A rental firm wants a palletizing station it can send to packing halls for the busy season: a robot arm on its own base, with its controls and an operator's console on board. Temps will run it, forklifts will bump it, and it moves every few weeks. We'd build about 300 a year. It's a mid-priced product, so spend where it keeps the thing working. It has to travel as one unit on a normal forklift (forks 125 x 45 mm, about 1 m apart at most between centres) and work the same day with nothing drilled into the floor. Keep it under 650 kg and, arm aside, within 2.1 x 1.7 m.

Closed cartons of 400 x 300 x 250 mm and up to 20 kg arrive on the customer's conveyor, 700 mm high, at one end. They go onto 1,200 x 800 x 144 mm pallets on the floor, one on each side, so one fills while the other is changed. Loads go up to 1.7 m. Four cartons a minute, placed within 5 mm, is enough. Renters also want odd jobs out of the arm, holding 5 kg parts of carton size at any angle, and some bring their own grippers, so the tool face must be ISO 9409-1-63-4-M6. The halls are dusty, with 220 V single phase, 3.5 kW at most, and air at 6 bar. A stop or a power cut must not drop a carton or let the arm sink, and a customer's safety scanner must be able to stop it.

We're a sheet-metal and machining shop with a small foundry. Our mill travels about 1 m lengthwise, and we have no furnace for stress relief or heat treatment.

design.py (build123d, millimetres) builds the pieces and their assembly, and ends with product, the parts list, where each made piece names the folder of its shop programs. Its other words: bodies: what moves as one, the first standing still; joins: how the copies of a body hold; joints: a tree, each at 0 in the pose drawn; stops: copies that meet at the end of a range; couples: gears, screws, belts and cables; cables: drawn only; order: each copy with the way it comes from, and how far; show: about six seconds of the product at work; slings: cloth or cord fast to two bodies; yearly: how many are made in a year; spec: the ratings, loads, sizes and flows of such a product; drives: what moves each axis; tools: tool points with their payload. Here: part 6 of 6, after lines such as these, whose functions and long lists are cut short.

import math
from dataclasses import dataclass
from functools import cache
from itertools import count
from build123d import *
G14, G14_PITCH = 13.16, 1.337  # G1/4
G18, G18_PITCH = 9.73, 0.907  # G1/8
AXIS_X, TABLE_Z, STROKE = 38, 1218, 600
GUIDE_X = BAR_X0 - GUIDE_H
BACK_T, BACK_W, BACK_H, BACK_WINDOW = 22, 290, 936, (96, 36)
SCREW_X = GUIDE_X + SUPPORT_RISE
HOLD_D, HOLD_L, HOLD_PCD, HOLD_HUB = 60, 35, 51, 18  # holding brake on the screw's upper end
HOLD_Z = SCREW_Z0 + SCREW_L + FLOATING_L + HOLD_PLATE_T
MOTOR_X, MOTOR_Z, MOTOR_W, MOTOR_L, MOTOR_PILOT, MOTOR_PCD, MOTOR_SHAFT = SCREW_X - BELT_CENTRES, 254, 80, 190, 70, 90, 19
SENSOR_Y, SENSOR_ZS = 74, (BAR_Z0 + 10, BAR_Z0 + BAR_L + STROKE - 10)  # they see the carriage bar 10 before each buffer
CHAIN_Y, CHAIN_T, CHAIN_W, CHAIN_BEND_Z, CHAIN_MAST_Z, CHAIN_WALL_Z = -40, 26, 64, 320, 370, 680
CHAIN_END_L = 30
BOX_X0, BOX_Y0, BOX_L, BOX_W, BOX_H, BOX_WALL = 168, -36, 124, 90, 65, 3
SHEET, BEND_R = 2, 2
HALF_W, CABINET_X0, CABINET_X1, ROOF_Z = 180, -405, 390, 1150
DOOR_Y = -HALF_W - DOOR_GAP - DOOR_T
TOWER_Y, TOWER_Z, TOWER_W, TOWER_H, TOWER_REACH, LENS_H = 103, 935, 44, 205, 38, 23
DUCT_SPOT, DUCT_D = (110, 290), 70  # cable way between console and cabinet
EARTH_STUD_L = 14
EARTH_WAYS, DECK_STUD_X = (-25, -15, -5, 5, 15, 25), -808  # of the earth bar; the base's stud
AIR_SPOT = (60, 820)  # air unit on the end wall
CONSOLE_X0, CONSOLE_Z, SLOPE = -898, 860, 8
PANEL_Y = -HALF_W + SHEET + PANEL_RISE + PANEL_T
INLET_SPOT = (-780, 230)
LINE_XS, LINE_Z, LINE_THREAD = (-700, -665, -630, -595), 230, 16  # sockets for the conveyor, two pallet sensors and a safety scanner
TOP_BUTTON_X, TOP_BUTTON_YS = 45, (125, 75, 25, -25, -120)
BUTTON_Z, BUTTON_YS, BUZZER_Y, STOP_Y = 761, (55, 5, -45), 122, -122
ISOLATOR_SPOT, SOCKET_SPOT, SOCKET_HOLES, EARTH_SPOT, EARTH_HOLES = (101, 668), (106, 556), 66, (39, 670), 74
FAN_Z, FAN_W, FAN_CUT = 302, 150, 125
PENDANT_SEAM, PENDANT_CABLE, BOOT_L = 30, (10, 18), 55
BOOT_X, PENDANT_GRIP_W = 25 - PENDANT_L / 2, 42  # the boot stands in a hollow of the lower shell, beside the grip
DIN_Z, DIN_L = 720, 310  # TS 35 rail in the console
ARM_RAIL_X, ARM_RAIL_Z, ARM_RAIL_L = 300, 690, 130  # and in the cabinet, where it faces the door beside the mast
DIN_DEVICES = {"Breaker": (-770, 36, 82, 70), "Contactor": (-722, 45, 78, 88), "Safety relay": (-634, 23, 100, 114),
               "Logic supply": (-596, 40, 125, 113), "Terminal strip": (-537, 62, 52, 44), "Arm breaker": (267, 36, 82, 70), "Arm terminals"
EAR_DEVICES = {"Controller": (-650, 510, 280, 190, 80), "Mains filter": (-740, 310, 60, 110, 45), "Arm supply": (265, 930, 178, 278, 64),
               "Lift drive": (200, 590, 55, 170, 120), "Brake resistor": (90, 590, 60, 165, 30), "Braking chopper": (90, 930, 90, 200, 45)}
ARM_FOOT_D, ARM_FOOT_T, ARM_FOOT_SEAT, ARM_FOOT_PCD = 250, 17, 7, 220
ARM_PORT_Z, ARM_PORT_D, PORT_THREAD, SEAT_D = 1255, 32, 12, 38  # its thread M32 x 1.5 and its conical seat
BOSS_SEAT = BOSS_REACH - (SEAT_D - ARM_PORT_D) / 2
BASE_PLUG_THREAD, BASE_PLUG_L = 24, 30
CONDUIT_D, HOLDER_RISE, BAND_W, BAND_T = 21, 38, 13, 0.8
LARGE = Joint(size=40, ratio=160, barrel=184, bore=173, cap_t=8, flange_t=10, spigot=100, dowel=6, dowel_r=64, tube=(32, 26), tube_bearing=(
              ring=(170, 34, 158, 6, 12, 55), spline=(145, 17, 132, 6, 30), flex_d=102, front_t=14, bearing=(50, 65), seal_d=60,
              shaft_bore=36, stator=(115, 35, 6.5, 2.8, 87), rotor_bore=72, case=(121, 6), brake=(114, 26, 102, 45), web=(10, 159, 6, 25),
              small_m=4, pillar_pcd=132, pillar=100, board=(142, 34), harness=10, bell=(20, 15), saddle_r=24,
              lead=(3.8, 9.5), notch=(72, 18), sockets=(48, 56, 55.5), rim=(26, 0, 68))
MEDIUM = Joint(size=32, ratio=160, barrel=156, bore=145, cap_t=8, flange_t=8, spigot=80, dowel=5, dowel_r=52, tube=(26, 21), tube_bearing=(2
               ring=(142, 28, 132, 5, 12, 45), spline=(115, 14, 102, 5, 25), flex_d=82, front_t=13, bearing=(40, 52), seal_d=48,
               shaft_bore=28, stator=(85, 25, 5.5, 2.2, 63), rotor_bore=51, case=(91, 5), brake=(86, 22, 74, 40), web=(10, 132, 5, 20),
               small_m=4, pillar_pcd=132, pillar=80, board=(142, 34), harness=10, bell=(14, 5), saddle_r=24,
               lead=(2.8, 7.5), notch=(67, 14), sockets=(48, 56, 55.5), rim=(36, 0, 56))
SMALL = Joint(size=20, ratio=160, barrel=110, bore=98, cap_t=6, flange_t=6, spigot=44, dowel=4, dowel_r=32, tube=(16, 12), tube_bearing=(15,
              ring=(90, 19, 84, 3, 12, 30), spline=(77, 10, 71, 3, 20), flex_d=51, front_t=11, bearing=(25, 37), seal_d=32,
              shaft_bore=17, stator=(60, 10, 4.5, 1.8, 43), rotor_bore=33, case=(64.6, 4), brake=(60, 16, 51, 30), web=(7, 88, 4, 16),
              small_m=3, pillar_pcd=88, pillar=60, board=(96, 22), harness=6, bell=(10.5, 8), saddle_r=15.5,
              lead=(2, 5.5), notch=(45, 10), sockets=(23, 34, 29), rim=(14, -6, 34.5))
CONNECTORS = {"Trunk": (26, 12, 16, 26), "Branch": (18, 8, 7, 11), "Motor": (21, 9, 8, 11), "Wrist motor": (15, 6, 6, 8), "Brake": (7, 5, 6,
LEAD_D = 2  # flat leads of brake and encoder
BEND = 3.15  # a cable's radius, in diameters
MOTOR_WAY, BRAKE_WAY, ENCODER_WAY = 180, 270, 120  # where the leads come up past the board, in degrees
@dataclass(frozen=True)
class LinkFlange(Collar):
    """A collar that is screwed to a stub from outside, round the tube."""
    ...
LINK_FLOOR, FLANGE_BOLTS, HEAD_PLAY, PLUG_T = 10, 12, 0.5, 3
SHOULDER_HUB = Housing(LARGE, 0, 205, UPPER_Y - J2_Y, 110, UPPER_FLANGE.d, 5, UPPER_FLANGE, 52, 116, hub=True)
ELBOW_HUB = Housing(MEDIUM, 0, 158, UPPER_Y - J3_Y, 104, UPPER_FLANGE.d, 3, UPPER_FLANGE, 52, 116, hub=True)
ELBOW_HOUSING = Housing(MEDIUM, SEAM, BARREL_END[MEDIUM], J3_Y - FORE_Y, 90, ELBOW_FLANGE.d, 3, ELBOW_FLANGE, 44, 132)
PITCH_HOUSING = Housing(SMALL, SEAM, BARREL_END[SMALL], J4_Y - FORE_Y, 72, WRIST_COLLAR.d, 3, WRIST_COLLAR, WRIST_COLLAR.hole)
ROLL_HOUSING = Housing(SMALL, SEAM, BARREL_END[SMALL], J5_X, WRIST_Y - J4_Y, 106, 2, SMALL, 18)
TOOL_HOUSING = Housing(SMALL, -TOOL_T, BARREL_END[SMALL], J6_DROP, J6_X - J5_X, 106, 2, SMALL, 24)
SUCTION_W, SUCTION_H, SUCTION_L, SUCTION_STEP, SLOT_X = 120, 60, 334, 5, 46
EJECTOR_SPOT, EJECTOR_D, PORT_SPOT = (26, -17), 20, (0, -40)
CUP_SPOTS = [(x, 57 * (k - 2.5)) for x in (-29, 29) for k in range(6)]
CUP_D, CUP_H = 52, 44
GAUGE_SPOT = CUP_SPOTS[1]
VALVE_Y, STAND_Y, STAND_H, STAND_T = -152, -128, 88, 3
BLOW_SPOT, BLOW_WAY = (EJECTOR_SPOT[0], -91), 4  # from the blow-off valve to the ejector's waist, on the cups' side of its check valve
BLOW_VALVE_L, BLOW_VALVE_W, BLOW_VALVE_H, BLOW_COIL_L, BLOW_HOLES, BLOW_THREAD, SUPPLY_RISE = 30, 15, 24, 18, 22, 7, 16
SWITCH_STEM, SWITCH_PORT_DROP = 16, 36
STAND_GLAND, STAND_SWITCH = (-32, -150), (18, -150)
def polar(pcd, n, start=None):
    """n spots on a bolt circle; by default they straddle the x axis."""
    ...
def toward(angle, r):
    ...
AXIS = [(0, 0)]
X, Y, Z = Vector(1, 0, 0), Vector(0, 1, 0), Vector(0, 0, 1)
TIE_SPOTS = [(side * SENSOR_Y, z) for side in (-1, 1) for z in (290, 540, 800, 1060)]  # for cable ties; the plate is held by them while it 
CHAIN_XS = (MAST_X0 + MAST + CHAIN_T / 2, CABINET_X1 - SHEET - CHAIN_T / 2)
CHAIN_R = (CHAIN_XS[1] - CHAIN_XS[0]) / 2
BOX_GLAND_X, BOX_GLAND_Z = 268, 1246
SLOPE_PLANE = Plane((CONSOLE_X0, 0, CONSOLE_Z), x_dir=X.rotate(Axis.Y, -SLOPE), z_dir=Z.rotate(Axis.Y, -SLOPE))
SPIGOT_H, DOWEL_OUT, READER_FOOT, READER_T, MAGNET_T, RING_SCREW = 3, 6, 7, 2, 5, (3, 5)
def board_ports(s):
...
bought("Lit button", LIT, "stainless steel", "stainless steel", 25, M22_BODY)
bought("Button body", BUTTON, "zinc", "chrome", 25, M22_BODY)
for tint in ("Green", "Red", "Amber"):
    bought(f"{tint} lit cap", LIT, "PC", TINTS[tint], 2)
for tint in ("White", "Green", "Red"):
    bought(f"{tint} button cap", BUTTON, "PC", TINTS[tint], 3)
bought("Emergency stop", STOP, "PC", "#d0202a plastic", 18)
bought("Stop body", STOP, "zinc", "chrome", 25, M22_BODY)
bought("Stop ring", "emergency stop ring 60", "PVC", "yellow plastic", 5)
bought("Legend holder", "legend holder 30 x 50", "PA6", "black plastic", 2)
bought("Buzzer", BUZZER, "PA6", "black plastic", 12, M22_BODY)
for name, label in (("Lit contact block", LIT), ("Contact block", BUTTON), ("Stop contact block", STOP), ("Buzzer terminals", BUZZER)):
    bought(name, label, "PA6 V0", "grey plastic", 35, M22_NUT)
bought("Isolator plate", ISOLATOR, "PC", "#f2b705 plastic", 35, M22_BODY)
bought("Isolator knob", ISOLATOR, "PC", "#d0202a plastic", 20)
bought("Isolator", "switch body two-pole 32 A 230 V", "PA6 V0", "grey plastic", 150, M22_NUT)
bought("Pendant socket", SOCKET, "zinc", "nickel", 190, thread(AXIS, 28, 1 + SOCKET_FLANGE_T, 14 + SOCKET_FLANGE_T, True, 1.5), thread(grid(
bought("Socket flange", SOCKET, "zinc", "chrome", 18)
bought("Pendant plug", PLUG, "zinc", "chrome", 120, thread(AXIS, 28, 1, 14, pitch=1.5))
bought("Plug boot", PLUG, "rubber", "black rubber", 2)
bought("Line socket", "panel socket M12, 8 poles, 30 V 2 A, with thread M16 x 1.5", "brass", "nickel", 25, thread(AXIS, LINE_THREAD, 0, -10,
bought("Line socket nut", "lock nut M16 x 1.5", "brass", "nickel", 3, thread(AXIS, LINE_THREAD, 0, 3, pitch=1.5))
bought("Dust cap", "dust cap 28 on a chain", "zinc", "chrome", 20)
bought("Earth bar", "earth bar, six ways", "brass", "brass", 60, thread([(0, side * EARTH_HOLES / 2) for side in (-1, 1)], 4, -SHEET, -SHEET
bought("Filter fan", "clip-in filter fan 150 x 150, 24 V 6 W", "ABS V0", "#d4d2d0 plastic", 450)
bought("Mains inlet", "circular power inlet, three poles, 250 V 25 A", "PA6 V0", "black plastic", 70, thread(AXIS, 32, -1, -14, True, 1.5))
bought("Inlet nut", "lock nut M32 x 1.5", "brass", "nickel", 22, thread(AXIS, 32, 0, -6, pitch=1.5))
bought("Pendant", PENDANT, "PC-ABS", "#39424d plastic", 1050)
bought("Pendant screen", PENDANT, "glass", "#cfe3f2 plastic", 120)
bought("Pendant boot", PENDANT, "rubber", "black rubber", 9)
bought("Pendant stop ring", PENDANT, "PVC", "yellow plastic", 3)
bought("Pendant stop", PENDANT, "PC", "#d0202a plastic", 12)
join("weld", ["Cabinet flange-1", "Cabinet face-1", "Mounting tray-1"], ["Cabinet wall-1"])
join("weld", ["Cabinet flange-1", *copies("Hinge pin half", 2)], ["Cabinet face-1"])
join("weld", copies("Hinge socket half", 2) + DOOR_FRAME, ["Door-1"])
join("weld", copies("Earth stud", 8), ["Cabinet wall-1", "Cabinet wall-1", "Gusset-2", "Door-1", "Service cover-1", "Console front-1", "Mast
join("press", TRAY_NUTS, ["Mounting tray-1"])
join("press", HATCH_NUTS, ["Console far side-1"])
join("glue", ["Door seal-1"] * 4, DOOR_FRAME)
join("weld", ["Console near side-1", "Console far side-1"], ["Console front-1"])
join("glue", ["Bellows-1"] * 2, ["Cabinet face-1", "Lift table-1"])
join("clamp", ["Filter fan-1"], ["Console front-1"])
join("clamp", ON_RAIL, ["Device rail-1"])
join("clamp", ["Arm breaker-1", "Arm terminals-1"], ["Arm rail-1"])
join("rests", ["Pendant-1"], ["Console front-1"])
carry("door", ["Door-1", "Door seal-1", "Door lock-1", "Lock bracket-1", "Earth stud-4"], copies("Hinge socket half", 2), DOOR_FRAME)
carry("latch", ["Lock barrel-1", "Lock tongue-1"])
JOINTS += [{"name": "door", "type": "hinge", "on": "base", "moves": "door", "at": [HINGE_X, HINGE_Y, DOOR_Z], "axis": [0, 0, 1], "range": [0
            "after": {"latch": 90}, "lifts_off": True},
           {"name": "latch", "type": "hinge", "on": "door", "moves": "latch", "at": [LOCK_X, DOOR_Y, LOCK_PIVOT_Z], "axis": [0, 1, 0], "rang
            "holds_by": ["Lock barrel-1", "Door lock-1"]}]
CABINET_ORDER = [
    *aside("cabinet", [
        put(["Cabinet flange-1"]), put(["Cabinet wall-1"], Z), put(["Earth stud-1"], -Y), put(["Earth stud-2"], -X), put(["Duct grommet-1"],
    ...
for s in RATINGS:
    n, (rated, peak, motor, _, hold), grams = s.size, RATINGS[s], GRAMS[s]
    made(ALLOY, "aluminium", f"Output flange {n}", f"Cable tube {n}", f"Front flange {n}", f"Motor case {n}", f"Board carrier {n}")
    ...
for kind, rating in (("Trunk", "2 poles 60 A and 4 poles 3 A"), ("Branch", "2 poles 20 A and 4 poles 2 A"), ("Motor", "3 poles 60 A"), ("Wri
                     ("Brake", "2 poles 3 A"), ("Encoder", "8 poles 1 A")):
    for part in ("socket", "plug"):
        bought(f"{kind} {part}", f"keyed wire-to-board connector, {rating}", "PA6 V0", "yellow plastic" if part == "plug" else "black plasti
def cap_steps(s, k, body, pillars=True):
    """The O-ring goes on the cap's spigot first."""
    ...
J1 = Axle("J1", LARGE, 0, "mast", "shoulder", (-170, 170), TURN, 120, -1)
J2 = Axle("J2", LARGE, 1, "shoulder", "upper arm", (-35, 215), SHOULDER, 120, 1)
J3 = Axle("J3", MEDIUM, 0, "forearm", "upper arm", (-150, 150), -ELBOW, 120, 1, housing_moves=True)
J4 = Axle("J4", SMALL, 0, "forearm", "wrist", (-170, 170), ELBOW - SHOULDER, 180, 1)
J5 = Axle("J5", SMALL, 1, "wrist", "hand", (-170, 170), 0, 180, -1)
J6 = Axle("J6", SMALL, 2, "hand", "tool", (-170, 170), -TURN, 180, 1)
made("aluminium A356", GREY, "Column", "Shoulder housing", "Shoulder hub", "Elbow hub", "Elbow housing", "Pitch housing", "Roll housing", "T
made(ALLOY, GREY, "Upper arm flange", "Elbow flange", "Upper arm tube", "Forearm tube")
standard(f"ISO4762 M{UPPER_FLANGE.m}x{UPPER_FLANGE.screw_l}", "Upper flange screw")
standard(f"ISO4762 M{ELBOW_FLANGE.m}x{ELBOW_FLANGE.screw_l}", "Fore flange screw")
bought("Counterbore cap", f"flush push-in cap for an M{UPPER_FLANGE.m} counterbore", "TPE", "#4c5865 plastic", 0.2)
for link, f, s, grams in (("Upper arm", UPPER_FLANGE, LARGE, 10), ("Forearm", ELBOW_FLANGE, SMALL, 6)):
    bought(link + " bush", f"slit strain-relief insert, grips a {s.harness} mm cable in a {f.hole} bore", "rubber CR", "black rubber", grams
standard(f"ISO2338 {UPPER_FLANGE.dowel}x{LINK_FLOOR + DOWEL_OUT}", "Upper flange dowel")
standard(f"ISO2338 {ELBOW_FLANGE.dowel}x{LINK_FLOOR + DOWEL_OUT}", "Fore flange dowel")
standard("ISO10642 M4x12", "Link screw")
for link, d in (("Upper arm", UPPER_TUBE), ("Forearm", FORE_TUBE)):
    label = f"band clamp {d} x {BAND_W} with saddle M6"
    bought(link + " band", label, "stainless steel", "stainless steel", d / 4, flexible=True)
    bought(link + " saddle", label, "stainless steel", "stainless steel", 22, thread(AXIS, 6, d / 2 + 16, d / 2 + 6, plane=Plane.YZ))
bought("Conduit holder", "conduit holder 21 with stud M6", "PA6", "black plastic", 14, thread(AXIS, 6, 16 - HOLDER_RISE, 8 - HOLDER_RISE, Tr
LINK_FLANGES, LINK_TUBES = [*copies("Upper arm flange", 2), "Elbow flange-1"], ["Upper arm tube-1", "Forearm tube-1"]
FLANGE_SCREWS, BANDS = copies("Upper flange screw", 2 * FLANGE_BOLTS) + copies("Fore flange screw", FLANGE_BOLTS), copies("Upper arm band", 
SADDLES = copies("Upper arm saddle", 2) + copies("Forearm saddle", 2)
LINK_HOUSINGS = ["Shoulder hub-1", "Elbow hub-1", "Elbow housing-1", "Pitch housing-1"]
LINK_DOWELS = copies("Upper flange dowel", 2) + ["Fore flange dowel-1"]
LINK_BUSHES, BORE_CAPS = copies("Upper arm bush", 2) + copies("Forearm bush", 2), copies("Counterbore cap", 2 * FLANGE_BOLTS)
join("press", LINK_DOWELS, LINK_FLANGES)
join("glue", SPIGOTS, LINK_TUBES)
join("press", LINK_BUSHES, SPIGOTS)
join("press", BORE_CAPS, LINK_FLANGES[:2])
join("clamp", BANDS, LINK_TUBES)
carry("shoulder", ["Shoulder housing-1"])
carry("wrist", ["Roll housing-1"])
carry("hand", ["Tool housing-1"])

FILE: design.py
def link_end_steps(e, body):
    """A housing, made ready for its tube."""
    (at, f), some = LINK_ENDS[e], slice(FLANGE_BOLTS * e, FLANGE_BOLTS * (e + 1))
    out, housing, bush = Vector(way(at, 0, 0, 1)), [LINK_HOUSINGS[e]], [LINK_BUSHES[e]]
    carry(body, housing, bush)
    if not isinstance(f, LinkFlange):
        return [put(housing), put(bush, out, 70)]
    flange, dowel, screws, caps = [LINK_FLANGES[e]], [LINK_DOWELS[e]], FLANGE_SCREWS[some], BORE_CAPS[some]
    carry(body, flange, dowel, screws, caps)
    return [put(housing), *aside(flange[0].lower(), [put(flange), put(dowel + bush, -out, 20)], out), put(screws, out, 90), *[put(caps, out)] * bool(caps)]


def link_steps(k, body):
    """Bonds and screws a link's tube between its two housings; the bands hide the screws."""
    ends, along = (2 * k, 2 * k + 1), Vector(way(LINK_ENDS[2 * k][0], 0, 0, 1))
    screws, holders = copies("Link screw", 8, 8 * k + 1), copies("Conduit holder", 2, 2 * k + 2)
    carry(body, *[[BANDS[e], SADDLES[e]] for e in ends], [LINK_TUBES[k]], screws, holders)
    near, far = (link_end_steps(e, body) for e in ends)
    return [*near, put([LINK_TUBES[k]], along), *aside(body + " end", far, along),
            *[put([screw], way(at, 0, 0, 1), 20) for screw, at in zip(screws, LINK_SCREWS[8 * k:])],
            put([BANDS[e] for e in ends], in_place="opened"), *[put([copy], way(BAND_AT[e], 1, 0, 0), 20) for e, holder in zip(ends, holders) for copy in (SADDLES[e], holder)]]


# ---- Suction bar
made(ALLOY, "aluminium", "Tool flange", "Gripper post", "Gripper plate")
made("aluminium 6063-T6", "aluminium", "Suction bar")
made(ALLOY, RED, "Inlet plate", "Exhaust plate")
made("rubber NBR", "black rubber", "End gasket")  # 60 Shore A
standard("ISO2338 6x12", "Tool dowel")
standard("ISO4762 M6x16", "Tool screw")
standard("ISO10642 M6x20", "Post screw")
standard("ISO4762 M5x16", "Bar screw")
standard("ISO4762 M5x12", "Stand screw")
standard("ISO7089 M5", "Stand washer")
standard("ISO4762 M4x16", "End plate screw")
PIECES["End plate screw"]["finish"] = "stainless steel"
standard("ISO4762 M4x35", "Valve screw")
bought("Slot nut", "slot nut M5 for slot 6", "steel", "zinc steel", 5, thread(AXIS, 5, -3, -8))
# If the air fails, the ejector's check valve keeps the vacuum, and the pressure switch has the controller set the carton down
EJECTOR = "multi-stage vacuum ejector cartridge 20 with check valve, two O-rings and silencer, 6 bar, 350 L/min"
bought("Ejector", EJECTOR, "PA6", "black plastic", 45)
bought("Ejector seal", EJECTOR, "rubber NBR", "black rubber", 0.2)
bought("Switch nut", "lock nut G1/8", "brass", "brass", 3, thread(AXIS, G18, 0, 4, pitch=G18_PITCH))
bought("Air elbow", "push-in elbow G1/8 for 8 mm tube", "brass", "white plastic", 16, thread(AXIS, G18, 0, -5, True, G18_PITCH))
bought("Port plug", "screw plug G1/8", "brass", "nickel", 7, thread(AXIS, G18, 0, -7, True, G18_PITCH))
CUP = "carton suction cup 52 with one and a half folds, red silicone, 66 N, on a G1/4 flow valve that shuts while the cup is uncovered"
bought("Cup nipple", CUP, "aluminium", "blackened steel", 8, thread(AXIS, G14, 0, 8, True, G14_PITCH))
bought("Suction cup", CUP, "silicone", "#d01c30 rubber", 16)
# Two valves give three states: off, vacuum and blow-off. The ejector's valve is pulsed open or shut and stays so without current:
# a stop or a power cut keeps a carton held, and an idle gripper takes no air. Neither valve has an exhaust, and the blow-off valve is shut by its spring
VALVE = "latching solenoid valve 2/2, pulsed open and shut, 24 V 3 W, 600 L/min, with push-in ports for 8 mm tube"
BLOW_VALVE = "solenoid poppet valve 2/2, normally closed, orifice 2, 24 V 2.5 W, with a through supply for 8 mm tube and a base outlet with O-ring"
bought("Blow valve", BLOW_VALVE, "aluminium", "white paint", 30)
bought("Blow valve coil", BLOW_VALVE, "PA6", "black plastic", 20)
bought("Valve seal", BLOW_VALVE, "rubber NBR", "black rubber", 0.1)
standard("ISO4762 M3x30", "Blow valve screw")
bought("Air valve", VALVE, "aluminium", "white paint", 110)
bought("Valve coil", VALVE, "PA6", "black plastic", 70)
bought("Vacuum switch", "vacuum switch 24 V, G1/8", "PBT", "black plastic", 60, thread(AXIS, G18, 0, -SWITCH_STEM, True, G18_PITCH))
bought("Switch elbow", "push-in elbow with G1/8 socket for 8 mm tube", "brass", "white plastic", 22, thread(AXIS, G18, 7 - SWITCH_STEM, -SWITCH_STEM - 1, pitch=G18_PITCH))
join("press", ["Tool dowel-1"], ["Gripper post-1"])
BAR_STEPS = [
    put(["Suction bar-1"]), put(["Ejector-1", *copies("Ejector seal", 2)], -Y, 350), *[put(copies("Slot nut", 6)[k::step], -Y, 230) for k, step in ((1, 6), (3, 6), (0, 6), (2, 6), (4, 1))],
    put(["End gasket-1"], -Y), put(["Inlet plate-1"], -Y), put([*copies("End plate screw", 4), "Air elbow-1", "Port plug-1"], -Y, 30),
    put(["End gasket-2"], Y), put(["Exhaust plate-1"], Y), put(copies("End plate screw", 4, 5), Y, 30),
    *[put([f"Cup nipple-{k}", f"Suction cup-{k}"], -Z, 20) for k in range(1, 13)],
    put(["Air valve-1", "Valve coil-1"], Z), put(["Blow valve-1", "Blow valve coil-1", "Valve seal-1"], Z),
    put(copies("Valve screw", 2) + copies("Blow valve screw", 2), Z), put(["Valve stand-1"], Z),
    put(copies("Stand washer", 2), Z, 10), put(copies("Stand screw", 2), Z, 20), put(["Air elbow-2"], Z, 20),
    put(["Vacuum switch-1", "Conduit gland-2"], Z, 40), put(["Gland nut-1"], -Z, 10), put(["Switch nut-1"], -Z, 30), put(["Switch elbow-1"], -Z, 10)]
TOOL_STEPS = [*aside("post", [put(["Gripper post-1"]), put(["Tool dowel-1"], Z, 20)], -Z, 20), put(copies("Tool screw", 4), -Z, 30),
              put(["Gripper plate-1"], -Z), put(copies("Post screw", 4), -Z, 30), *aside("suction bar", BAR_STEPS, -Z), put(copies("Bar screw", 4), Z, 30)]
carry("tool", ["Tool flange-1", "Gripper post-1", "Tool dowel-1", "Gripper plate-1"], copies("Tool screw", 4), copies("Post screw", 4), copies("Bar screw", 4),
      *[step["put"] for step in BAR_STEPS])

ARM_ORDER = [
    *aside("arm foot", [put(["Shoulder housing-1"]), *J1.drive_steps(), put(["Column-1"], J1.back, 220), put(["Base socket-1"], X, 20), *J1.closing_steps(),
                        put(copies("Board screw", 4), J1.back)], Z),
    *[guide([screw], Z * 40, Vector(x, -y) * 2) for screw, (x, y) in zip(copies("Foot screw", 8), polar(ARM_FOOT_PCD, 8))],
    guide(["Junction box-1"], X * 20, Z * 80), put(["Holder stay-1"], Z), put(copies("Table fitting screw", 5), Z, 70), put(["Riser grommet-1"], Z, 100),
    guide(["Base plug-1"], X * 15, Z * 80),
    put(["Conduit gland-1"], -Y, 20), put(["Junction lid-1", "Conduit holder-1"], Z, 20), guide(["Holder nut-1"], Z * -10, Y * -60),
    *aside("upper arm", [*link_steps(0, "upper arm"), *J2.drive_steps(), *J3.drive_steps()], -J2.back, 200), *J2.closing_steps(), *cap_steps(LARGE, 0, "shoulder"),
    *aside("forearm", link_steps(1, "forearm"), J3.back, 170), *J3.closing_steps(), *cap_steps(MEDIUM, 0, "forearm"),
    *cap_steps(LARGE, 1, "upper arm", False), *cap_steps(MEDIUM, 1, "upper arm", False),
    *aside("wrist", [put(["Roll housing-1"]), *J4.drive_steps()], -J4.back, 130), *J4.closing_steps(), *cap_steps(SMALL, 0, "forearm"),
    *aside("hand", [put(["Tool housing-1"]), *J5.drive_steps()], -J5.back, 130), *J5.closing_steps(), *cap_steps(SMALL, 1, "wrist"),
    *aside("tool drive", [put(["Tool flange-1"]), *J6.drive_steps()], -J6.back, 140), *J6.closing_steps(), *cap_steps(SMALL, 2, "hand"), *TOOL_STEPS]

# ======== Cables

def at_body(body, points, at=Pos()):
    return [(body, (at * Pos(*p)).position) for p in points]


def entry(body, point, direction):
    return [body, [round(v, 2) for v in point], [round(v, 4) for v in direction.normalized()]]


def laid(d, finish, corners, radius=None):
    """A cable along straight runs between corners (body, point), with round bends."""
    points = [p for _, p in corners]
    runs = [b - a for a, b in zip(points, points[1:])]
    through = [entry(corners[0][0], points[0], runs[0])]
    for (body, p), a, b in zip(corners[1:], runs, runs[1:]):
        a, b = a.normalized(), b.normalized()
        half, r = math.radians(a.get_angle(b)) / 2, (radius or {}).get(round(p.Z), BEND * d)
        if half < 0.005:
            through.append(entry(body, p, a))
            continue
        lead, crown = r * math.tan(half), p + (b - a).normalized() * r * (1 / math.cos(half) - 1)
        through += [entry(body, p - a * lead, a), *[entry(body, crown, a + b)] * (half > 0.4), entry(body, p + b * lead, b)]
    CABLES.append({"d": d, "finish": finish, "through": through + [entry(corners[-1][0], points[-1], runs[-1])]})


def draped(d, finish, points, first, last):
    """A hose that curves freely through points (body, point); a third value is its direction there."""
    spots = [p[1] for p in points]
    ways = [first] + [(b - a).normalized() + (c - b).normalized() for a, b, c in zip(spots, spots[1:], spots[2:])] + [last]
    CABLES.append({"d": d, "finish": finish, "through": [entry(p[0], p[1], p[2] if len(p) == 3 else w) for p, w in zip(points, ways)]})


def wire(d, finish, *points):
    laid(d, finish, at_body("base", points))


def tail(axle, port, *moves):
    """The back of a plug on a joint's board, and corners on from there in the joint's axes."""
    kind, place = board_ports(axle.s)[port]
    points = [(place * Pos(0, 0, CONNECTORS[kind][3])).position]
    for move in moves:
        points.append(points[-1] + Vector(move))
    return at_body(axle.housing, points, axle.at)


def through_joint(axle, beyond):
    """From the board's middle plug down the cable tube, to a point past the output flange. The harness twists only between its tie and its bush."""
    return tail(axle, "middle", (0, -BEND * axle.s.harness - 0.1, 0)) + at_body(axle.output, [(0, 0, bush_end(axle.s) + 2), (0, 0, -beyond)], axle.at)


def over_rim(axle, port, angle, d, *below):
    """A flat lead: up from its plug, over the board's edge and down its notch; then by corners (radius, z), where 0 stands for the notch's radius."""
    start = tail(axle, port, (0, 0, BEND * d + 0.1))
    top, run = (axle.at.inverse() * Pos(start[1][1])).position.Z, axle.s.notch[0] + d / 2 + 0.8
    return start + at_body(axle.housing, [(*toward(angle, r or run), z) for r, z in ((run, top), *below)], axle.at)


# Rail        Source                                     Feeds
# 230 V 16 A  inlet, isolator, breaker C20, filter       logic supply; through two contactors in series, arm supply and lift drive
# 48 V 40 A   arm supply, 62 A; arm breaker C40          arm terminals; from these the braking chopper, and through the base connector six drive boards in a chain:
#                                                        trunk 2 x 6 mm2 and earth to J3; behind a 15 A fuse on its board, branch 2 x 1.5 mm2 to J6
# 24 V 10 A   logic supply; two terminals fused at 5 A   the first: controller, pendant, fan; the second: safety relay, contactors, towers, buttons' lamps, buzzer, sensors,
#                                                        valves, lift brakes, line sockets. A cable 4 x 0.75 mm2 takes both circuits to the controller
# The controller plans moves for at most 40 A on the arm's bus, and 3.5 kW in all.
# Each drive board makes 12 V, 5 V and 3.3 V, and talks CAN over two more pairs of the harness, which also carry its enable lines.
# With the contactors open, the pendant's release key puts 24 V on the bus through the diode terminal: the boards wake with their bridges off, and open one brake.
# The harness is loose, finely stranded torsion cores in a sleeve, laid with 2 mm of slack in each joint. Its contacts go into the plugs after threading; J6's spare plug ends the bus
# Load                  Driver or input                                      Cable
# J1, J2 motor          bridge of its board, 36 A, peak 54 A                 flat motor lead 3 x 6 mm2
# J3 motor              bridge of its board, 18 A, peak 31 A                 flat motor lead 3 x 2.5 mm2
# J4 to J6 motor        bridge of its board, 6 A, peak 12 A                  flat motor lead 3 x 0.75 mm2
# joint brakes          pulsed low-side switch of the board, 24 V, then 12   brake lead
# joint encoders        SPI port of the board, 5 V                           encoder lead
# lift motor            lift drive, 6 A, peak 18 A                           power cable; encoder cable
# both lift brakes      lift drive's brake output, 24 V 2 A                  power cable; screw brake's lead. A belt that breaks shows as lost torque, and drops both
# limit sensors         controller inputs                                    a lead each
# air pressure switch   controller input                                     lead to the arm terminals; bus cable
# conveyor, pallets     controller inputs and outputs                        a lead from each of three line sockets
# both stop buttons     two channels of the safety relay, in series with the fourth line socket (scanner or guard). The relay drops both contactors,
#                       and through the safety cable and the arm terminals the lift drive's torque and the boards' enable lines
# ejector's valve       two controller outputs, to open and to shut, 0.13 A  eight-core tool cable, through the chain and the conduit
# blow-off valve        one controller output, 0.1 A                         the same cable
# buttons, towers, buzzer, vacuum switch: controller inputs and outputs; fan: 24 V at the terminal strip
CABLES = []
SHEATH, MAINS, SERVO_CABLE, EARTH, HOSE = "black rubber", "grey plastic", "orange plastic", "green-yellow plastic", "#28a9e6 plastic"

# ---- In the console
FACE_Y, LANE_Y, LOW_Z, LOWER_Z, HIGH_Z = PANEL_Y + 30, -62, 645, 630, 815
CONTROLLER_Y, CONTROLLER_ROWS = PANEL_Y + EAR_DEVICES["Controller"][4], (590, 430)

BLOCK_X = CONSOLE_X0 + SHEET + 46


def clip(name, side, dx=0):
    """A terminal on top of a rail device (1) or under it (-1), and the corner that its wire leaves by."""
    x, _, h, _ = DIN_DEVICES[name]
    return [(x + dx, FACE_Y, DIN_Z + side * h / 2), (x + dx, FACE_Y, HIGH_Z if side > 0 else LOW_Z)]


def lane(name, dx, z, y):
    """From under a rail device, down in front of the controller, into a device's front."""
    x = DIN_DEVICES[name][0] + dx
    return [*clip(name, -1, dx), (x, LANE_Y + 8, LOW_Z), (x, LANE_Y + 8, z), (x, y, z)]


def to_controller(x, y, row=0):
    return [(x, y, CONTROLLER_ROWS[row]), (x, CONTROLLER_Y, CONTROLLER_ROWS[row])]


FILTER_Y, (ISOLATOR_Y, ISOLATOR_Z), ISOLATOR_X = PANEL_Y + EAR_DEVICES["Mains filter"][4], ISOLATOR_SPOT, CONSOLE_X0 + SHEET + 60
wire(8, MAINS, (INLET_SPOT[0], HALF_W - 24, INLET_SPOT[1]), (INLET_SPOT[0], ISOLATOR_Y, INLET_SPOT[1]), (INLET_SPOT[0], ISOLATOR_Y, ISOLATOR_Z - 12), (ISOLATOR_X, ISOLATOR_Y, ISOLATOR_Z - 12))
wire(8, MAINS, (ISOLATOR_X, ISOLATOR_Y, ISOLATOR_Z + 12), (-770, ISOLATOR_Y, ISOLATOR_Z + 12), (-770, ISOLATOR_Y, HIGH_Z), *clip("Breaker", 1)[::-1])
wire(8, MAINS, *lane("Breaker", 8, 352, FILTER_Y))
wire(8, MAINS, *lane("Contactor", -8, 352, FILTER_Y))
wire(8, MAINS, *clip("Contactor", 1, -8), *clip("Contactor", 1, 56)[::-1])
wire(6, MAINS, clip("Logic supply", -1, -10)[0], (-606, FACE_Y, LOWER_Z), (-606, LANE_Y + 8, LOWER_Z), (-606, LANE_Y + 8, 268), (-725, LANE_Y + 8, 268), (-725, FILTER_Y, 268))
wire(5, SHEATH, *clip("Logic supply", 1, 8), *clip("Terminal strip", 1, -20)[::-1])
wire(5, SHEATH, *lane("Terminal strip", 15, CONTROLLER_ROWS[0], CONTROLLER_Y))
wire(5, SHEATH, *lane("Safety relay", 0, CONTROLLER_ROWS[0], CONTROLLER_Y))
wire(3, SHEATH, (-640, FACE_Y + 25, DIN_Z + 50), (-640, FACE_Y + 25, 790), (-674, FACE_Y + 25, 790), (-674, FACE_Y + 25, DIN_Z + 39))  # contactor coils
wire(3, SHEATH, (-640, FACE_Y + 15, DIN_Z + 50), (-640, FACE_Y + 15, 798), (-710, FACE_Y + 15, 798), (-710, FACE_Y + 15, DIN_Z + 39))
wire(5, SHEATH, (BLOCK_X, STOP_Y, BUTTON_Z), (-815, STOP_Y, BUTTON_Z), (-815, -30, BUTTON_Z), (-815, -30, 795), (-630, -30, 795), (-630, -90, 795), (-630, -90, DIN_Z + 50))
for a, b in zip((BUZZER_Y, *BUTTON_YS), BUTTON_YS):  # the buttons are wired from one to the next
    wire(4, SHEATH, (BLOCK_X, a - 7, BUTTON_Z), (BLOCK_X + 20, a - 7, BUTTON_Z), (BLOCK_X + 20, b + 7, BUTTON_Z), (BLOCK_X, b + 7, BUTTON_Z))
for a, b in zip(TOP_BUTTON_YS, TOP_BUTTON_YS[1:]):
    laid(4, SHEATH, at_body("base", [(TOP_BUTTON_X + 8, y, z) for y, z in ((a - 8, -48), (a - 8, -64), (b + 8, -64), (b + 8, -48))], SLOPE_PLANE.location))
wire(5, SHEATH, (BLOCK_X, -52, BUTTON_Z - 10), (-822, -52, BUTTON_Z - 10), (-822, -25, 700), (-822, -25, CONTROLLER_ROWS[0]), *to_controller(-700, -25))
laid(5, SHEATH, at_body("base", [(TOP_BUTTON_X + 8, 133, -48), (TOP_BUTTON_X + 8, 133, -70)], SLOPE_PLANE.location)
     + at_body("base", [(-800, 133, 760), (-800, 133, 700), (-800, 0, 610), (-690, 0, 610), (-690, -40, CONTROLLER_ROWS[0]), (-690, CONTROLLER_Y, CONTROLLER_ROWS[0])]))
wire(8, SHEATH, (CONSOLE_X0 + 26, *SOCKET_SPOT), (-820, *SOCKET_SPOT), (-820, 20, SOCKET_SPOT[1]), (-650, 20, SOCKET_SPOT[1]), (-650, -30, CONTROLLER_ROWS[0]), (-650, CONTROLLER_Y, CONTROLLER_ROWS[0]))
wire(4, SHEATH, *lane("Terminal strip", -10, FAN_Z, 0)[:3], (-547, LANE_Y + 8, 380), (-547, 0, FAN_Z), (CONSOLE_X0 + 58, 0, FAN_Z))
wire(4, EARTH, (INLET_SPOT[0] - 10, HALF_W - 24, INLET_SPOT[1]), (INLET_SPOT[0] - 10, 75, INLET_SPOT[1]), (-805, 75, 400), (-805, 75, EARTH_SPOT[1] + EARTH_WAYS[0]),
     (-840, EARTH_SPOT[0], EARTH_SPOT[1] + EARTH_WAYS[0]), (CONSOLE_X0 + SHEET + 10, EARTH_SPOT[0], EARTH_SPOT[1] + EARTH_WAYS[0]))
wire(4, SHEATH, (CONSOLE_X0 + 26, SOCKET_SPOT[0], SOCKET_SPOT[1] + 9), (-812, SOCKET_SPOT[0], SOCKET_SPOT[1] + 9), (-812, SOCKET_SPOT[0], LOWER_Z), (-812, -36, LOWER_Z),
     (-627, -36, LOWER_Z), (-627, FACE_Y, LOWER_Z), clip("Safety relay", -1, 7)[0])  # the pendant's stop
for x in LINE_XS[:3]:
    wire(5, SHEATH, (x, HALF_W - 20, LINE_Z), (x, 30, LINE_Z), *to_controller(x, 30, 1))
wire(5, SHEATH, (LINE_XS[3], HALF_W - 20, LINE_Z), (LINE_XS[3], 60, LINE_Z), (LINE_XS[3], 60, 795), (-626, -105, 795), (-626, -105, DIN_Z + 50))


def from_bar(k, x=-826):
    """Out of one of the earth bar's six ways, as far as x."""
    z = EARTH_SPOT[1] + EARTH_WAYS[k]
    return [(CONSOLE_X0 + SHEET + 10, EARTH_SPOT[0], z), (x, EARTH_SPOT[0], z)]


def to_stud(k, dx=0):
    return [spot(EARTH_AT[k], dx, 0, z) for z in (30, EARTH_STUD_L - 3)]


# ---- Earth: console, device panel, service cover, base, cabinet, lift frame and door; the mast's goes through the chain. The drives and the lift motor are earthed through their cables
wire(4, EARTH, *from_bar(5, CONSOLE_X0 + SHEET + 30), *to_stud(5))
wire(4, EARTH, *from_bar(4), (-826, -12, EARTH_SPOT[1] + EARTH_WAYS[4]), (-826, -12, 806), (-515, -12, 806), (-515, FACE_Y, 806), clip("Terminal strip", 1, 22)[0])
wire(4, EARTH, *from_bar(1), (-826, EARTH_SPOT[0], 600), *to_stud(4))
wire(4, EARTH, *from_bar(2, DECK_STUD_X), *to_stud(7))
wire(4, EARTH, *from_bar(3, -790), (-790, EARTH_SPOT[0], 400), (-600, 128, DUCT_SPOT[1] - 12), (-365, 128, DUCT_SPOT[1] - 12), *to_stud(0, -4))
wire(4, EARTH, *to_stud(0, 4)[::-1], (-260, 154, 230), *to_stud(2))
laid(4, EARTH, at_body("base", [*to_stud(1)[::-1], (290, -120, 260), (290, -120, 340)]) + at_body("door", [(320, DOOR_Y + SHEET + 30, 340), *to_stud(3)]))

# ---- Through the duct and along the cabinet's far wall
WALL_Y, DRIVE_Z, SUPPLY_Z = 165, 505, 791
BREAKER_X, TERMINALS_X, RESISTOR_X = DIN_DEVICES["Arm breaker"][0], DIN_DEVICES["Arm terminals"][0], EAR_DEVICES["Brake resistor"][0]


def across(x, k):
    """From a drop in the console to the far wall, as the k-th cable from the bottom."""
    y, z = DUCT_SPOT[0], DUCT_SPOT[1] - 24 + 12 * k
    return [(x, y, z), (CABINET_X0 + 55, y, z), (CABINET_X0 + 115, WALL_Y, z)]


def climb(x, y, k, top):
    z = DUCT_SPOT[1] - 24 + 12 * k
    return [(x, WALL_Y, z), (x, y, 395), (x, y, top)]


def on_arm_rail(name, side, dx, y):
    """A terminal on top of a device of the cabinet's rail (1), or under it (-1)."""
    x, _, h, _ = DIN_DEVICES[name]
    return x + dx, y, ARM_RAIL_Z + side * h / 2


for dx, k, end in ((56, 4, (238, 126, 4, SUPPLY_Z)), (38, 3, (188, 126, 3, DRIVE_Z))):
    x = DIN_DEVICES["Contactor"][0] + dx
    wire(8, MAINS, *clip("Contactor", -1, dx), (x, DUCT_SPOT[0], LOW_Z), *across(x, k), *climb(*end))
for x, k, end in ((-580, 2, (212, 100, 2, DRIVE_Z)), (-565, 1, (TERMINALS_X + 16, 140, 1, on_arm_rail("Arm terminals", -1, 0, 0)[2]))):  # the buses of the lift and of the arm
    wire(6, SHEATH, *to_controller(x, DUCT_SPOT[0], 1)[::-1], *across(x, k), *climb(*end))
wire(5, "yellow plastic", *clip("Safety relay", -1, -7), (-641, 99, LOW_Z), (-641, 99, 308), (CABINET_X0 + 55, 99, 308), (CABINET_X0 + 115, WALL_Y, 326),
     *climb(TERMINALS_X + 27, 140, 5, on_arm_rail("Arm terminals", -1, 0, 0)[2]))  # safety cable: enable lines, safe torque off, 24 V for the brakes' release
wire(4, "yellow plastic", on_arm_rail("Arm terminals", 1, -24, 140), (TERMINALS_X - 24, 140, 745), (215, 140, 745), (215, 140, DRIVE_Z + 170))  # safe torque off
wire(8, SHEATH, (BREAKER_X, 114, SUPPLY_Z), on_arm_rail("Arm breaker", 1, 0, 114))  # 48 V
wire(8, SHEATH, on_arm_rail("Arm breaker", -1, 0, 128), (BREAKER_X, 128, 620), (TERMINALS_X + 4, 128, 620), on_arm_rail("Arm terminals", -1, 4, 128))
wire(6, SHEATH, on_arm_rail("Arm terminals", 1, -12, 140), (TERMINALS_X - 12, 140, 760), (98, 140, 760), (98, 140, 830))  # braking chopper
wire(4, SHEATH, (CABINET_X1, AIR_SPOT[0], AIR_SPOT[1] - 6), (365, AIR_SPOT[0], AIR_SPOT[1] - 6), (365, AIR_SPOT[0], 778), (TERMINALS_X, 140, 778), on_arm_rail("Arm terminals", 1, 0, 140))
wire(4, SHEATH, (204, 70, DRIVE_Z), (204, 70, 375), (154, WALL_Y, 375), (-345, WALL_Y, 375), (-345, -SENSOR_Y, 430), (-345, *TIE_SPOTS[3]), (SCREW_X, *TIE_SPOTS[3]),
     (SCREW_X, -SENSOR_Y, HOLD_Z + 26), (SCREW_X, -HOLD_D / 2, HOLD_Z + 26))  # the screw's brake
wire(5, SHEATH, (185, 140, DRIVE_Z + 170), (185, 140, 720), (RESISTOR_X + 15, 140, 720), (RESISTOR_X + 15, 140, DRIVE_Z + 167.5))  # braking resistor
for d, x, z, y in ((8, 180, 345, 7), (6, 192, 360, -7)):  # the lift motor's power and encoder
    wire(d, SERVO_CABLE, (x, 70, DRIVE_Z), (x, 70, z), (x - 50, WALL_Y, z), (-320 + y, WALL_Y, z), (-320 + y, y, 384), (MOTOR_X - MOTOR_W / 2 - 14, y, 384))
for z, dz, x in zip(SENSOR_ZS, (-14, -2), (-535, -525)):
    wire(4, SHEATH, (GUIDE_X - BACK_T - 12, SENSOR_Y, z), (-360 + dz, SENSOR_Y, z), *[(-360 + dz, SENSOR_Y, 400)] * (z > 400), (-385, 90, DUCT_SPOT[1] + dz), (x, 90, DUCT_SPOT[1] + dz),
         *to_controller(x, 90, 1))
for side, y, dz, x in ((-1, 92, 12, -515), (1, 130, 10, -555)):
    wire(4, SHEATH, (CABINET_X0, side * TOWER_Y, TOWER_Z + 50), (-385, side * TOWER_Y, TOWER_Z + 50), (-385, side * TOWER_Y, 900), (-385, y, 500), (-385, y, DUCT_SPOT[1] + dz),
         (x, y, DUCT_SPOT[1] + dz), *to_controller(x, y, 1))

# ---- Through the cable chain and up the mast
BOW_Z = CHAIN_BEND_Z - CHAIN_R


def lifted(d, finish, y, before, after):
    x0, x1 = CHAIN_XS
    laid(d, finish, at_body("base", [*before, (x1, y, BOW_Z), (x0, y, BOW_Z)]) + at_body("mast", [(x0, y, CHAIN_MAST_Z), (x0, y, 1000)]) + after, {BOW_Z: CHAIN_R - 1})


# Cable chain 20 x 54, radius 120, 740 long between its end links. Its bow rolls up half as far as the mast
laid(CHAIN_T, "black plastic", at_body("base", [(CHAIN_XS[1], CHAIN_Y, CHAIN_WALL_Z - CHAIN_END_L), *[(x, CHAIN_Y, BOW_Z) for x in CHAIN_XS[::-1]]])
     + at_body("mast", [(CHAIN_XS[0], CHAIN_Y, CHAIN_MAST_Z - CHAIN_END_L)]), {BOW_Z: CHAIN_R - 1})
lifted(LARGE.harness, SHEATH, CHAIN_Y - 15, [on_arm_rail("Arm terminals", 1, 23, 128), (TERMINALS_X + 23, 128, 748), (CHAIN_XS[1], CHAIN_Y - 15, 748)],
       at_body("mast", [(232, 0, 1160), (232, 0, ARM_PORT_Z), (BOX_X0 + BASE_PLUG_L, 0, ARM_PORT_Z)]))
lifted(8, HOSE, CHAIN_Y, [(CABINET_X1, *AIR_SPOT), (340, *AIR_SPOT), (CHAIN_XS[1], CHAIN_Y, AIR_SPOT[1])],
       at_body("mast", [(218, 21, 1160), (218, 21, BOX_GLAND_Z + 3), (BOX_GLAND_X, 21, BOX_GLAND_Z + 3), (BOX_GLAND_X, BOX_Y0 + 5, BOX_GLAND_Z + 3)]))
lifted(5, SHEATH, CHAIN_Y + 13, [*to_controller(-545, DUCT_SPOT[0], 1)[::-1], *across(-545, 0), *climb(350, 60, 0, 715), (CHAIN_XS[1], CHAIN_Y + 13, 715)],
       at_body("mast", [(214, 10, 1160), (214, 10, BOX_GLAND_Z - 4), (BOX_GLAND_X, 10, BOX_GLAND_Z - 4), (BOX_GLAND_X, BOX_Y0 + 5, BOX_GLAND_Z - 4)]))
laid(4, EARTH, at_body("base", [*to_stud(1, 4)[::-1], (358, -116, 725), (CHAIN_XS[1], CHAIN_Y + 21, 725), *[(x, CHAIN_Y + 21, BOW_Z) for x in CHAIN_XS[::-1]]])
     + at_body("mast", [(CHAIN_XS[0], CHAIN_Y + 21, CHAIN_MAST_Z), (CHAIN_XS[0], CHAIN_Y + 21, 420), *to_stud(6)]), {BOW_Z: CHAIN_R - 1})

# ---- In the arm
laid(LARGE.harness, SHEATH, tail(J1, "rim", (16, 0, 0)) + at_body("mast", [(AXIS_X + x, 0, ARM_PORT_Z) for x in (88, BOSS_SEAT - PORT_THREAD)]))
laid(LARGE.harness, SHEATH, through_joint(J1, 17) + tail(J2, "rim", (27.5, 0, 0))[::-1])
laid(LARGE.harness, SHEATH, through_joint(J2, SHOULDER_HUB.stub_z) + through_joint(J3, ELBOW_HUB.stub_z)[::-1])
laid(SMALL.harness, SHEATH, tail(J3, "rim", (19, 0, 0)) + at_body("forearm", [(66, 0, ELBOW_HOUSING.stub_z)], J3_AT) + at_body("forearm", [(41, 0, PITCH_HOUSING.stub_z)], J4_AT)
     + tail(J4, "rim", (20, 0, 0))[::-1])
for inner, outer, h in ((J4, J5, ROLL_HOUSING), (J5, J6, TOOL_HOUSING)):
    laid(SMALL.harness, SHEATH, through_joint(inner, h.reach - 41) + tail(outer, "rim", (20, 0, 0))[::-1])
for axle in (J1, J2, J3, J4, J5, J6):
    s = axle.s
    laid(s.lead[0], "red plastic", over_rim(axle, "motor", MOTOR_WAY, s.lead[0], (0, s.z_carrier - 5), (s.lead_r, s.z_case + 5), (s.lead_r, s.z_floor - 3.5)))
    for port, angle, colour, z in (("brake", BRAKE_WAY, "white", s.z_brake - 4), ("encoder", ENCODER_WAY, "blue", s.z_brake + READER_FOOT + READER_T / 2)):
        laid(LEAD_D, colour + " plastic", over_rim(axle, port, angle, LEAD_D, (0, z), (s.brake[0] / 2, z)))

# ---- The conduit, which carries air and the leads of both valves and the switch to the suction bar
HELD = [(body, at.position, Vector(way(at, 0, 0, 1)) * sense) for body, at, sense in zip(("mast", "upper arm", "upper arm", "forearm", "forearm"), HOLDER_AT, (-1, 1, 1, 1, 1))]
draped(CONDUIT_D, SHEATH, [
    *at_body("mast", [(BOX_GLAND_X, BOX_Y0 - 8, BOX_GLAND_Z), (240, -105, 1243), (142, -150, 1237), (19, -150, 1261)]), HELD[0],
    *at_body("mast", [(-196, -110, 1240), (-312, -60, 1200), (-371, 20, 1233)]), *at_body("shoulder", [(-351, 100, 1305), (-276, 170, 1398)]),
    *at_body("upper arm", [(-116, 240, 1512), (34, 268, 1631)]), HELD[1], *at_body("upper arm", [(325, 257, 1750)], ARM), HELD[2],
    *at_body("upper arm", [(585, 250, 1895), (566, 205, 1924), (610, 150, 1898), (690, 125, 1915)], ARM), *at_body("forearm", [(770, 112, 1936), (845, 108, 1880)], ARM), HELD[3],
    *at_body("forearm", [(964, 125, 1645), (1050, 100, 1564)], ARM), HELD[4], *at_body("forearm", [(1161, -9, 1443), (1139, -55, 1355)], ARM),
    *at_body("tool", [(1167, -250, 1254), (1240, -300, 1206), (1335, -290, 1273), (1330, -215, 1335)]), *at_body("tool", [(*STAND_GLAND, STAND_H + 8)], GRIP)], -Y, -Z)

# ---- On the suction bar
GLAND_FOOT, VALVE_BACK = STAND_H - 8, VALVE_Y + 12
draped(8, HOSE, at_body("tool", [(*STAND_GLAND, GLAND_FOOT), (-40, -120, 42), (-28, -66, 22), (2, -46, 18), (BLOW_SPOT[0], BLOW_SPOT[1] + BLOW_VALVE_W / 2, SUPPLY_RISE)], GRIP), -Z, -Y)
draped(8, HOSE, at_body("tool", [(BLOW_SPOT[0], BLOW_SPOT[1] - BLOW_VALVE_W / 2, SUPPLY_RISE), (25, VALVE_BACK, SUPPLY_RISE)], GRIP), -Y, -Y)
draped(8, HOSE, at_body("tool", [(14, VALVE_Y - 6, 28), (6, -182, 70), (8, -186, 112), (22, -192, 132), (34, -196, 105), (EJECTOR_SPOT[0], -194, 5)], GRIP), Z, -Z)
draped(8, HOSE, at_body("tool", [(GAUGE_SPOT[0], GAUGE_SPOT[1] - 22, 14), (-23, -136, 36), (STAND_SWITCH[0] - 18, STAND_SWITCH[1], STAND_H - SWITCH_PORT_DROP)], GRIP), -Y, X)
draped(4, SHEATH, at_body("tool", [(STAND_GLAND[0] + 4, VALVE_Y - 3, GLAND_FOOT), (0, -166, 48), (36, -160, 52), (44, VALVE_Y, 29)], GRIP), -Z, -Z)
draped(4, SHEATH, at_body("tool", [(STAND_GLAND[0] + 4, VALVE_Y + 5, GLAND_FOOT), (0, -138, 64), (32, -134, 52), (BLOW_SPOT[0] + 24, BLOW_SPOT[1], BLOW_VALVE_H - 1)], GRIP), -Z, -Z)
draped(4, "#1f9d55 plastic", at_body("tool", [(STAND_GLAND[0] + 10, VALVE_Y, STAND_H + 18), (STAND_SWITCH[0] - 15, STAND_SWITCH[1], STAND_H + 38)], GRIP), X + Z, X)

# ---- The pendant's cable
draped(10, "#d9404e rubber", at_body("base", [(BOOT_X - BOOT_L, *PENDANT_CABLE)], PENDANT_AT) + at_body("base", [
    (-828, 110, 884), (-820, 180, 880), (-810, 226, 826), (-790, 240, 420), (-885, 235, 277), (-971, 170, 349), (-1019, 120, 465), (CONSOLE_X0 - 80, *SOCKET_SPOT)]), -SLOPE_PLANE.x_dir, X)

product = {
    "name": "Cobot palletizer on a cabinet base",
    "yearly": 300,
    "pieces": PIECES,
    "bodies": BODIES,
    "joins": JOINS,
    "joints": JOINTS,
    "stops": [{"joint": "lift", "at": 0, "between": ["Carriage bar-1", "Buffer-1"]}, {"joint": "lift", "at": STROKE, "between": ["Buffer-3", "Floating support-1"]}],
    "couples": COUPLES,
    "drives": DRIVES,
    "slings": [["Bellows-1", "base", "mast"]],
    "tools": [{"on": "Suction bar-1", "at": spot(GRIP, 0, 0, -SUCTION_H - SUCTION_STEP - CUP_H), "payload_kg": 20}],
    "cables": CABLES,
    "order": LIFT_ORDER + CABINET_ORDER + ARM_ORDER,
    "show": [{"move": {"J2": -12, "J3": -8, "J4": 20}, "seconds": 0.9},
             {"move": {"lift": 100, "J2": 10, "J3": -15, "J4": 5}, "seconds": 1.3},
             {"move": {"lift": 310, "J1": -85, "J6": 90, "J5": 12}, "seconds": 2.5},
             {"move": {"lift": 0, "J2": -33, "J3": 0.5, "J4": 32.5, "J5": 0}, "seconds": 3.6},
             {"move": {"J2": -10, "J3": -10, "J4": 20}, "seconds": 0.8},
             {"move": {"J1": 0, "J2": 0, "J3": 0, "J4": 0, "J6": 0}, "seconds": 1.4}],
    "spec": {"grams": 550000, "volts": 220, "watts": 3500,
             "flows": [{"of": "air", "bar": -0.8, "in": spot(GRIP, *CUP_SPOTS[0], -SUCTION_H), "out": spot(GRIP, *CUP_SPOTS[6], -30), "bore": 4}]},
}
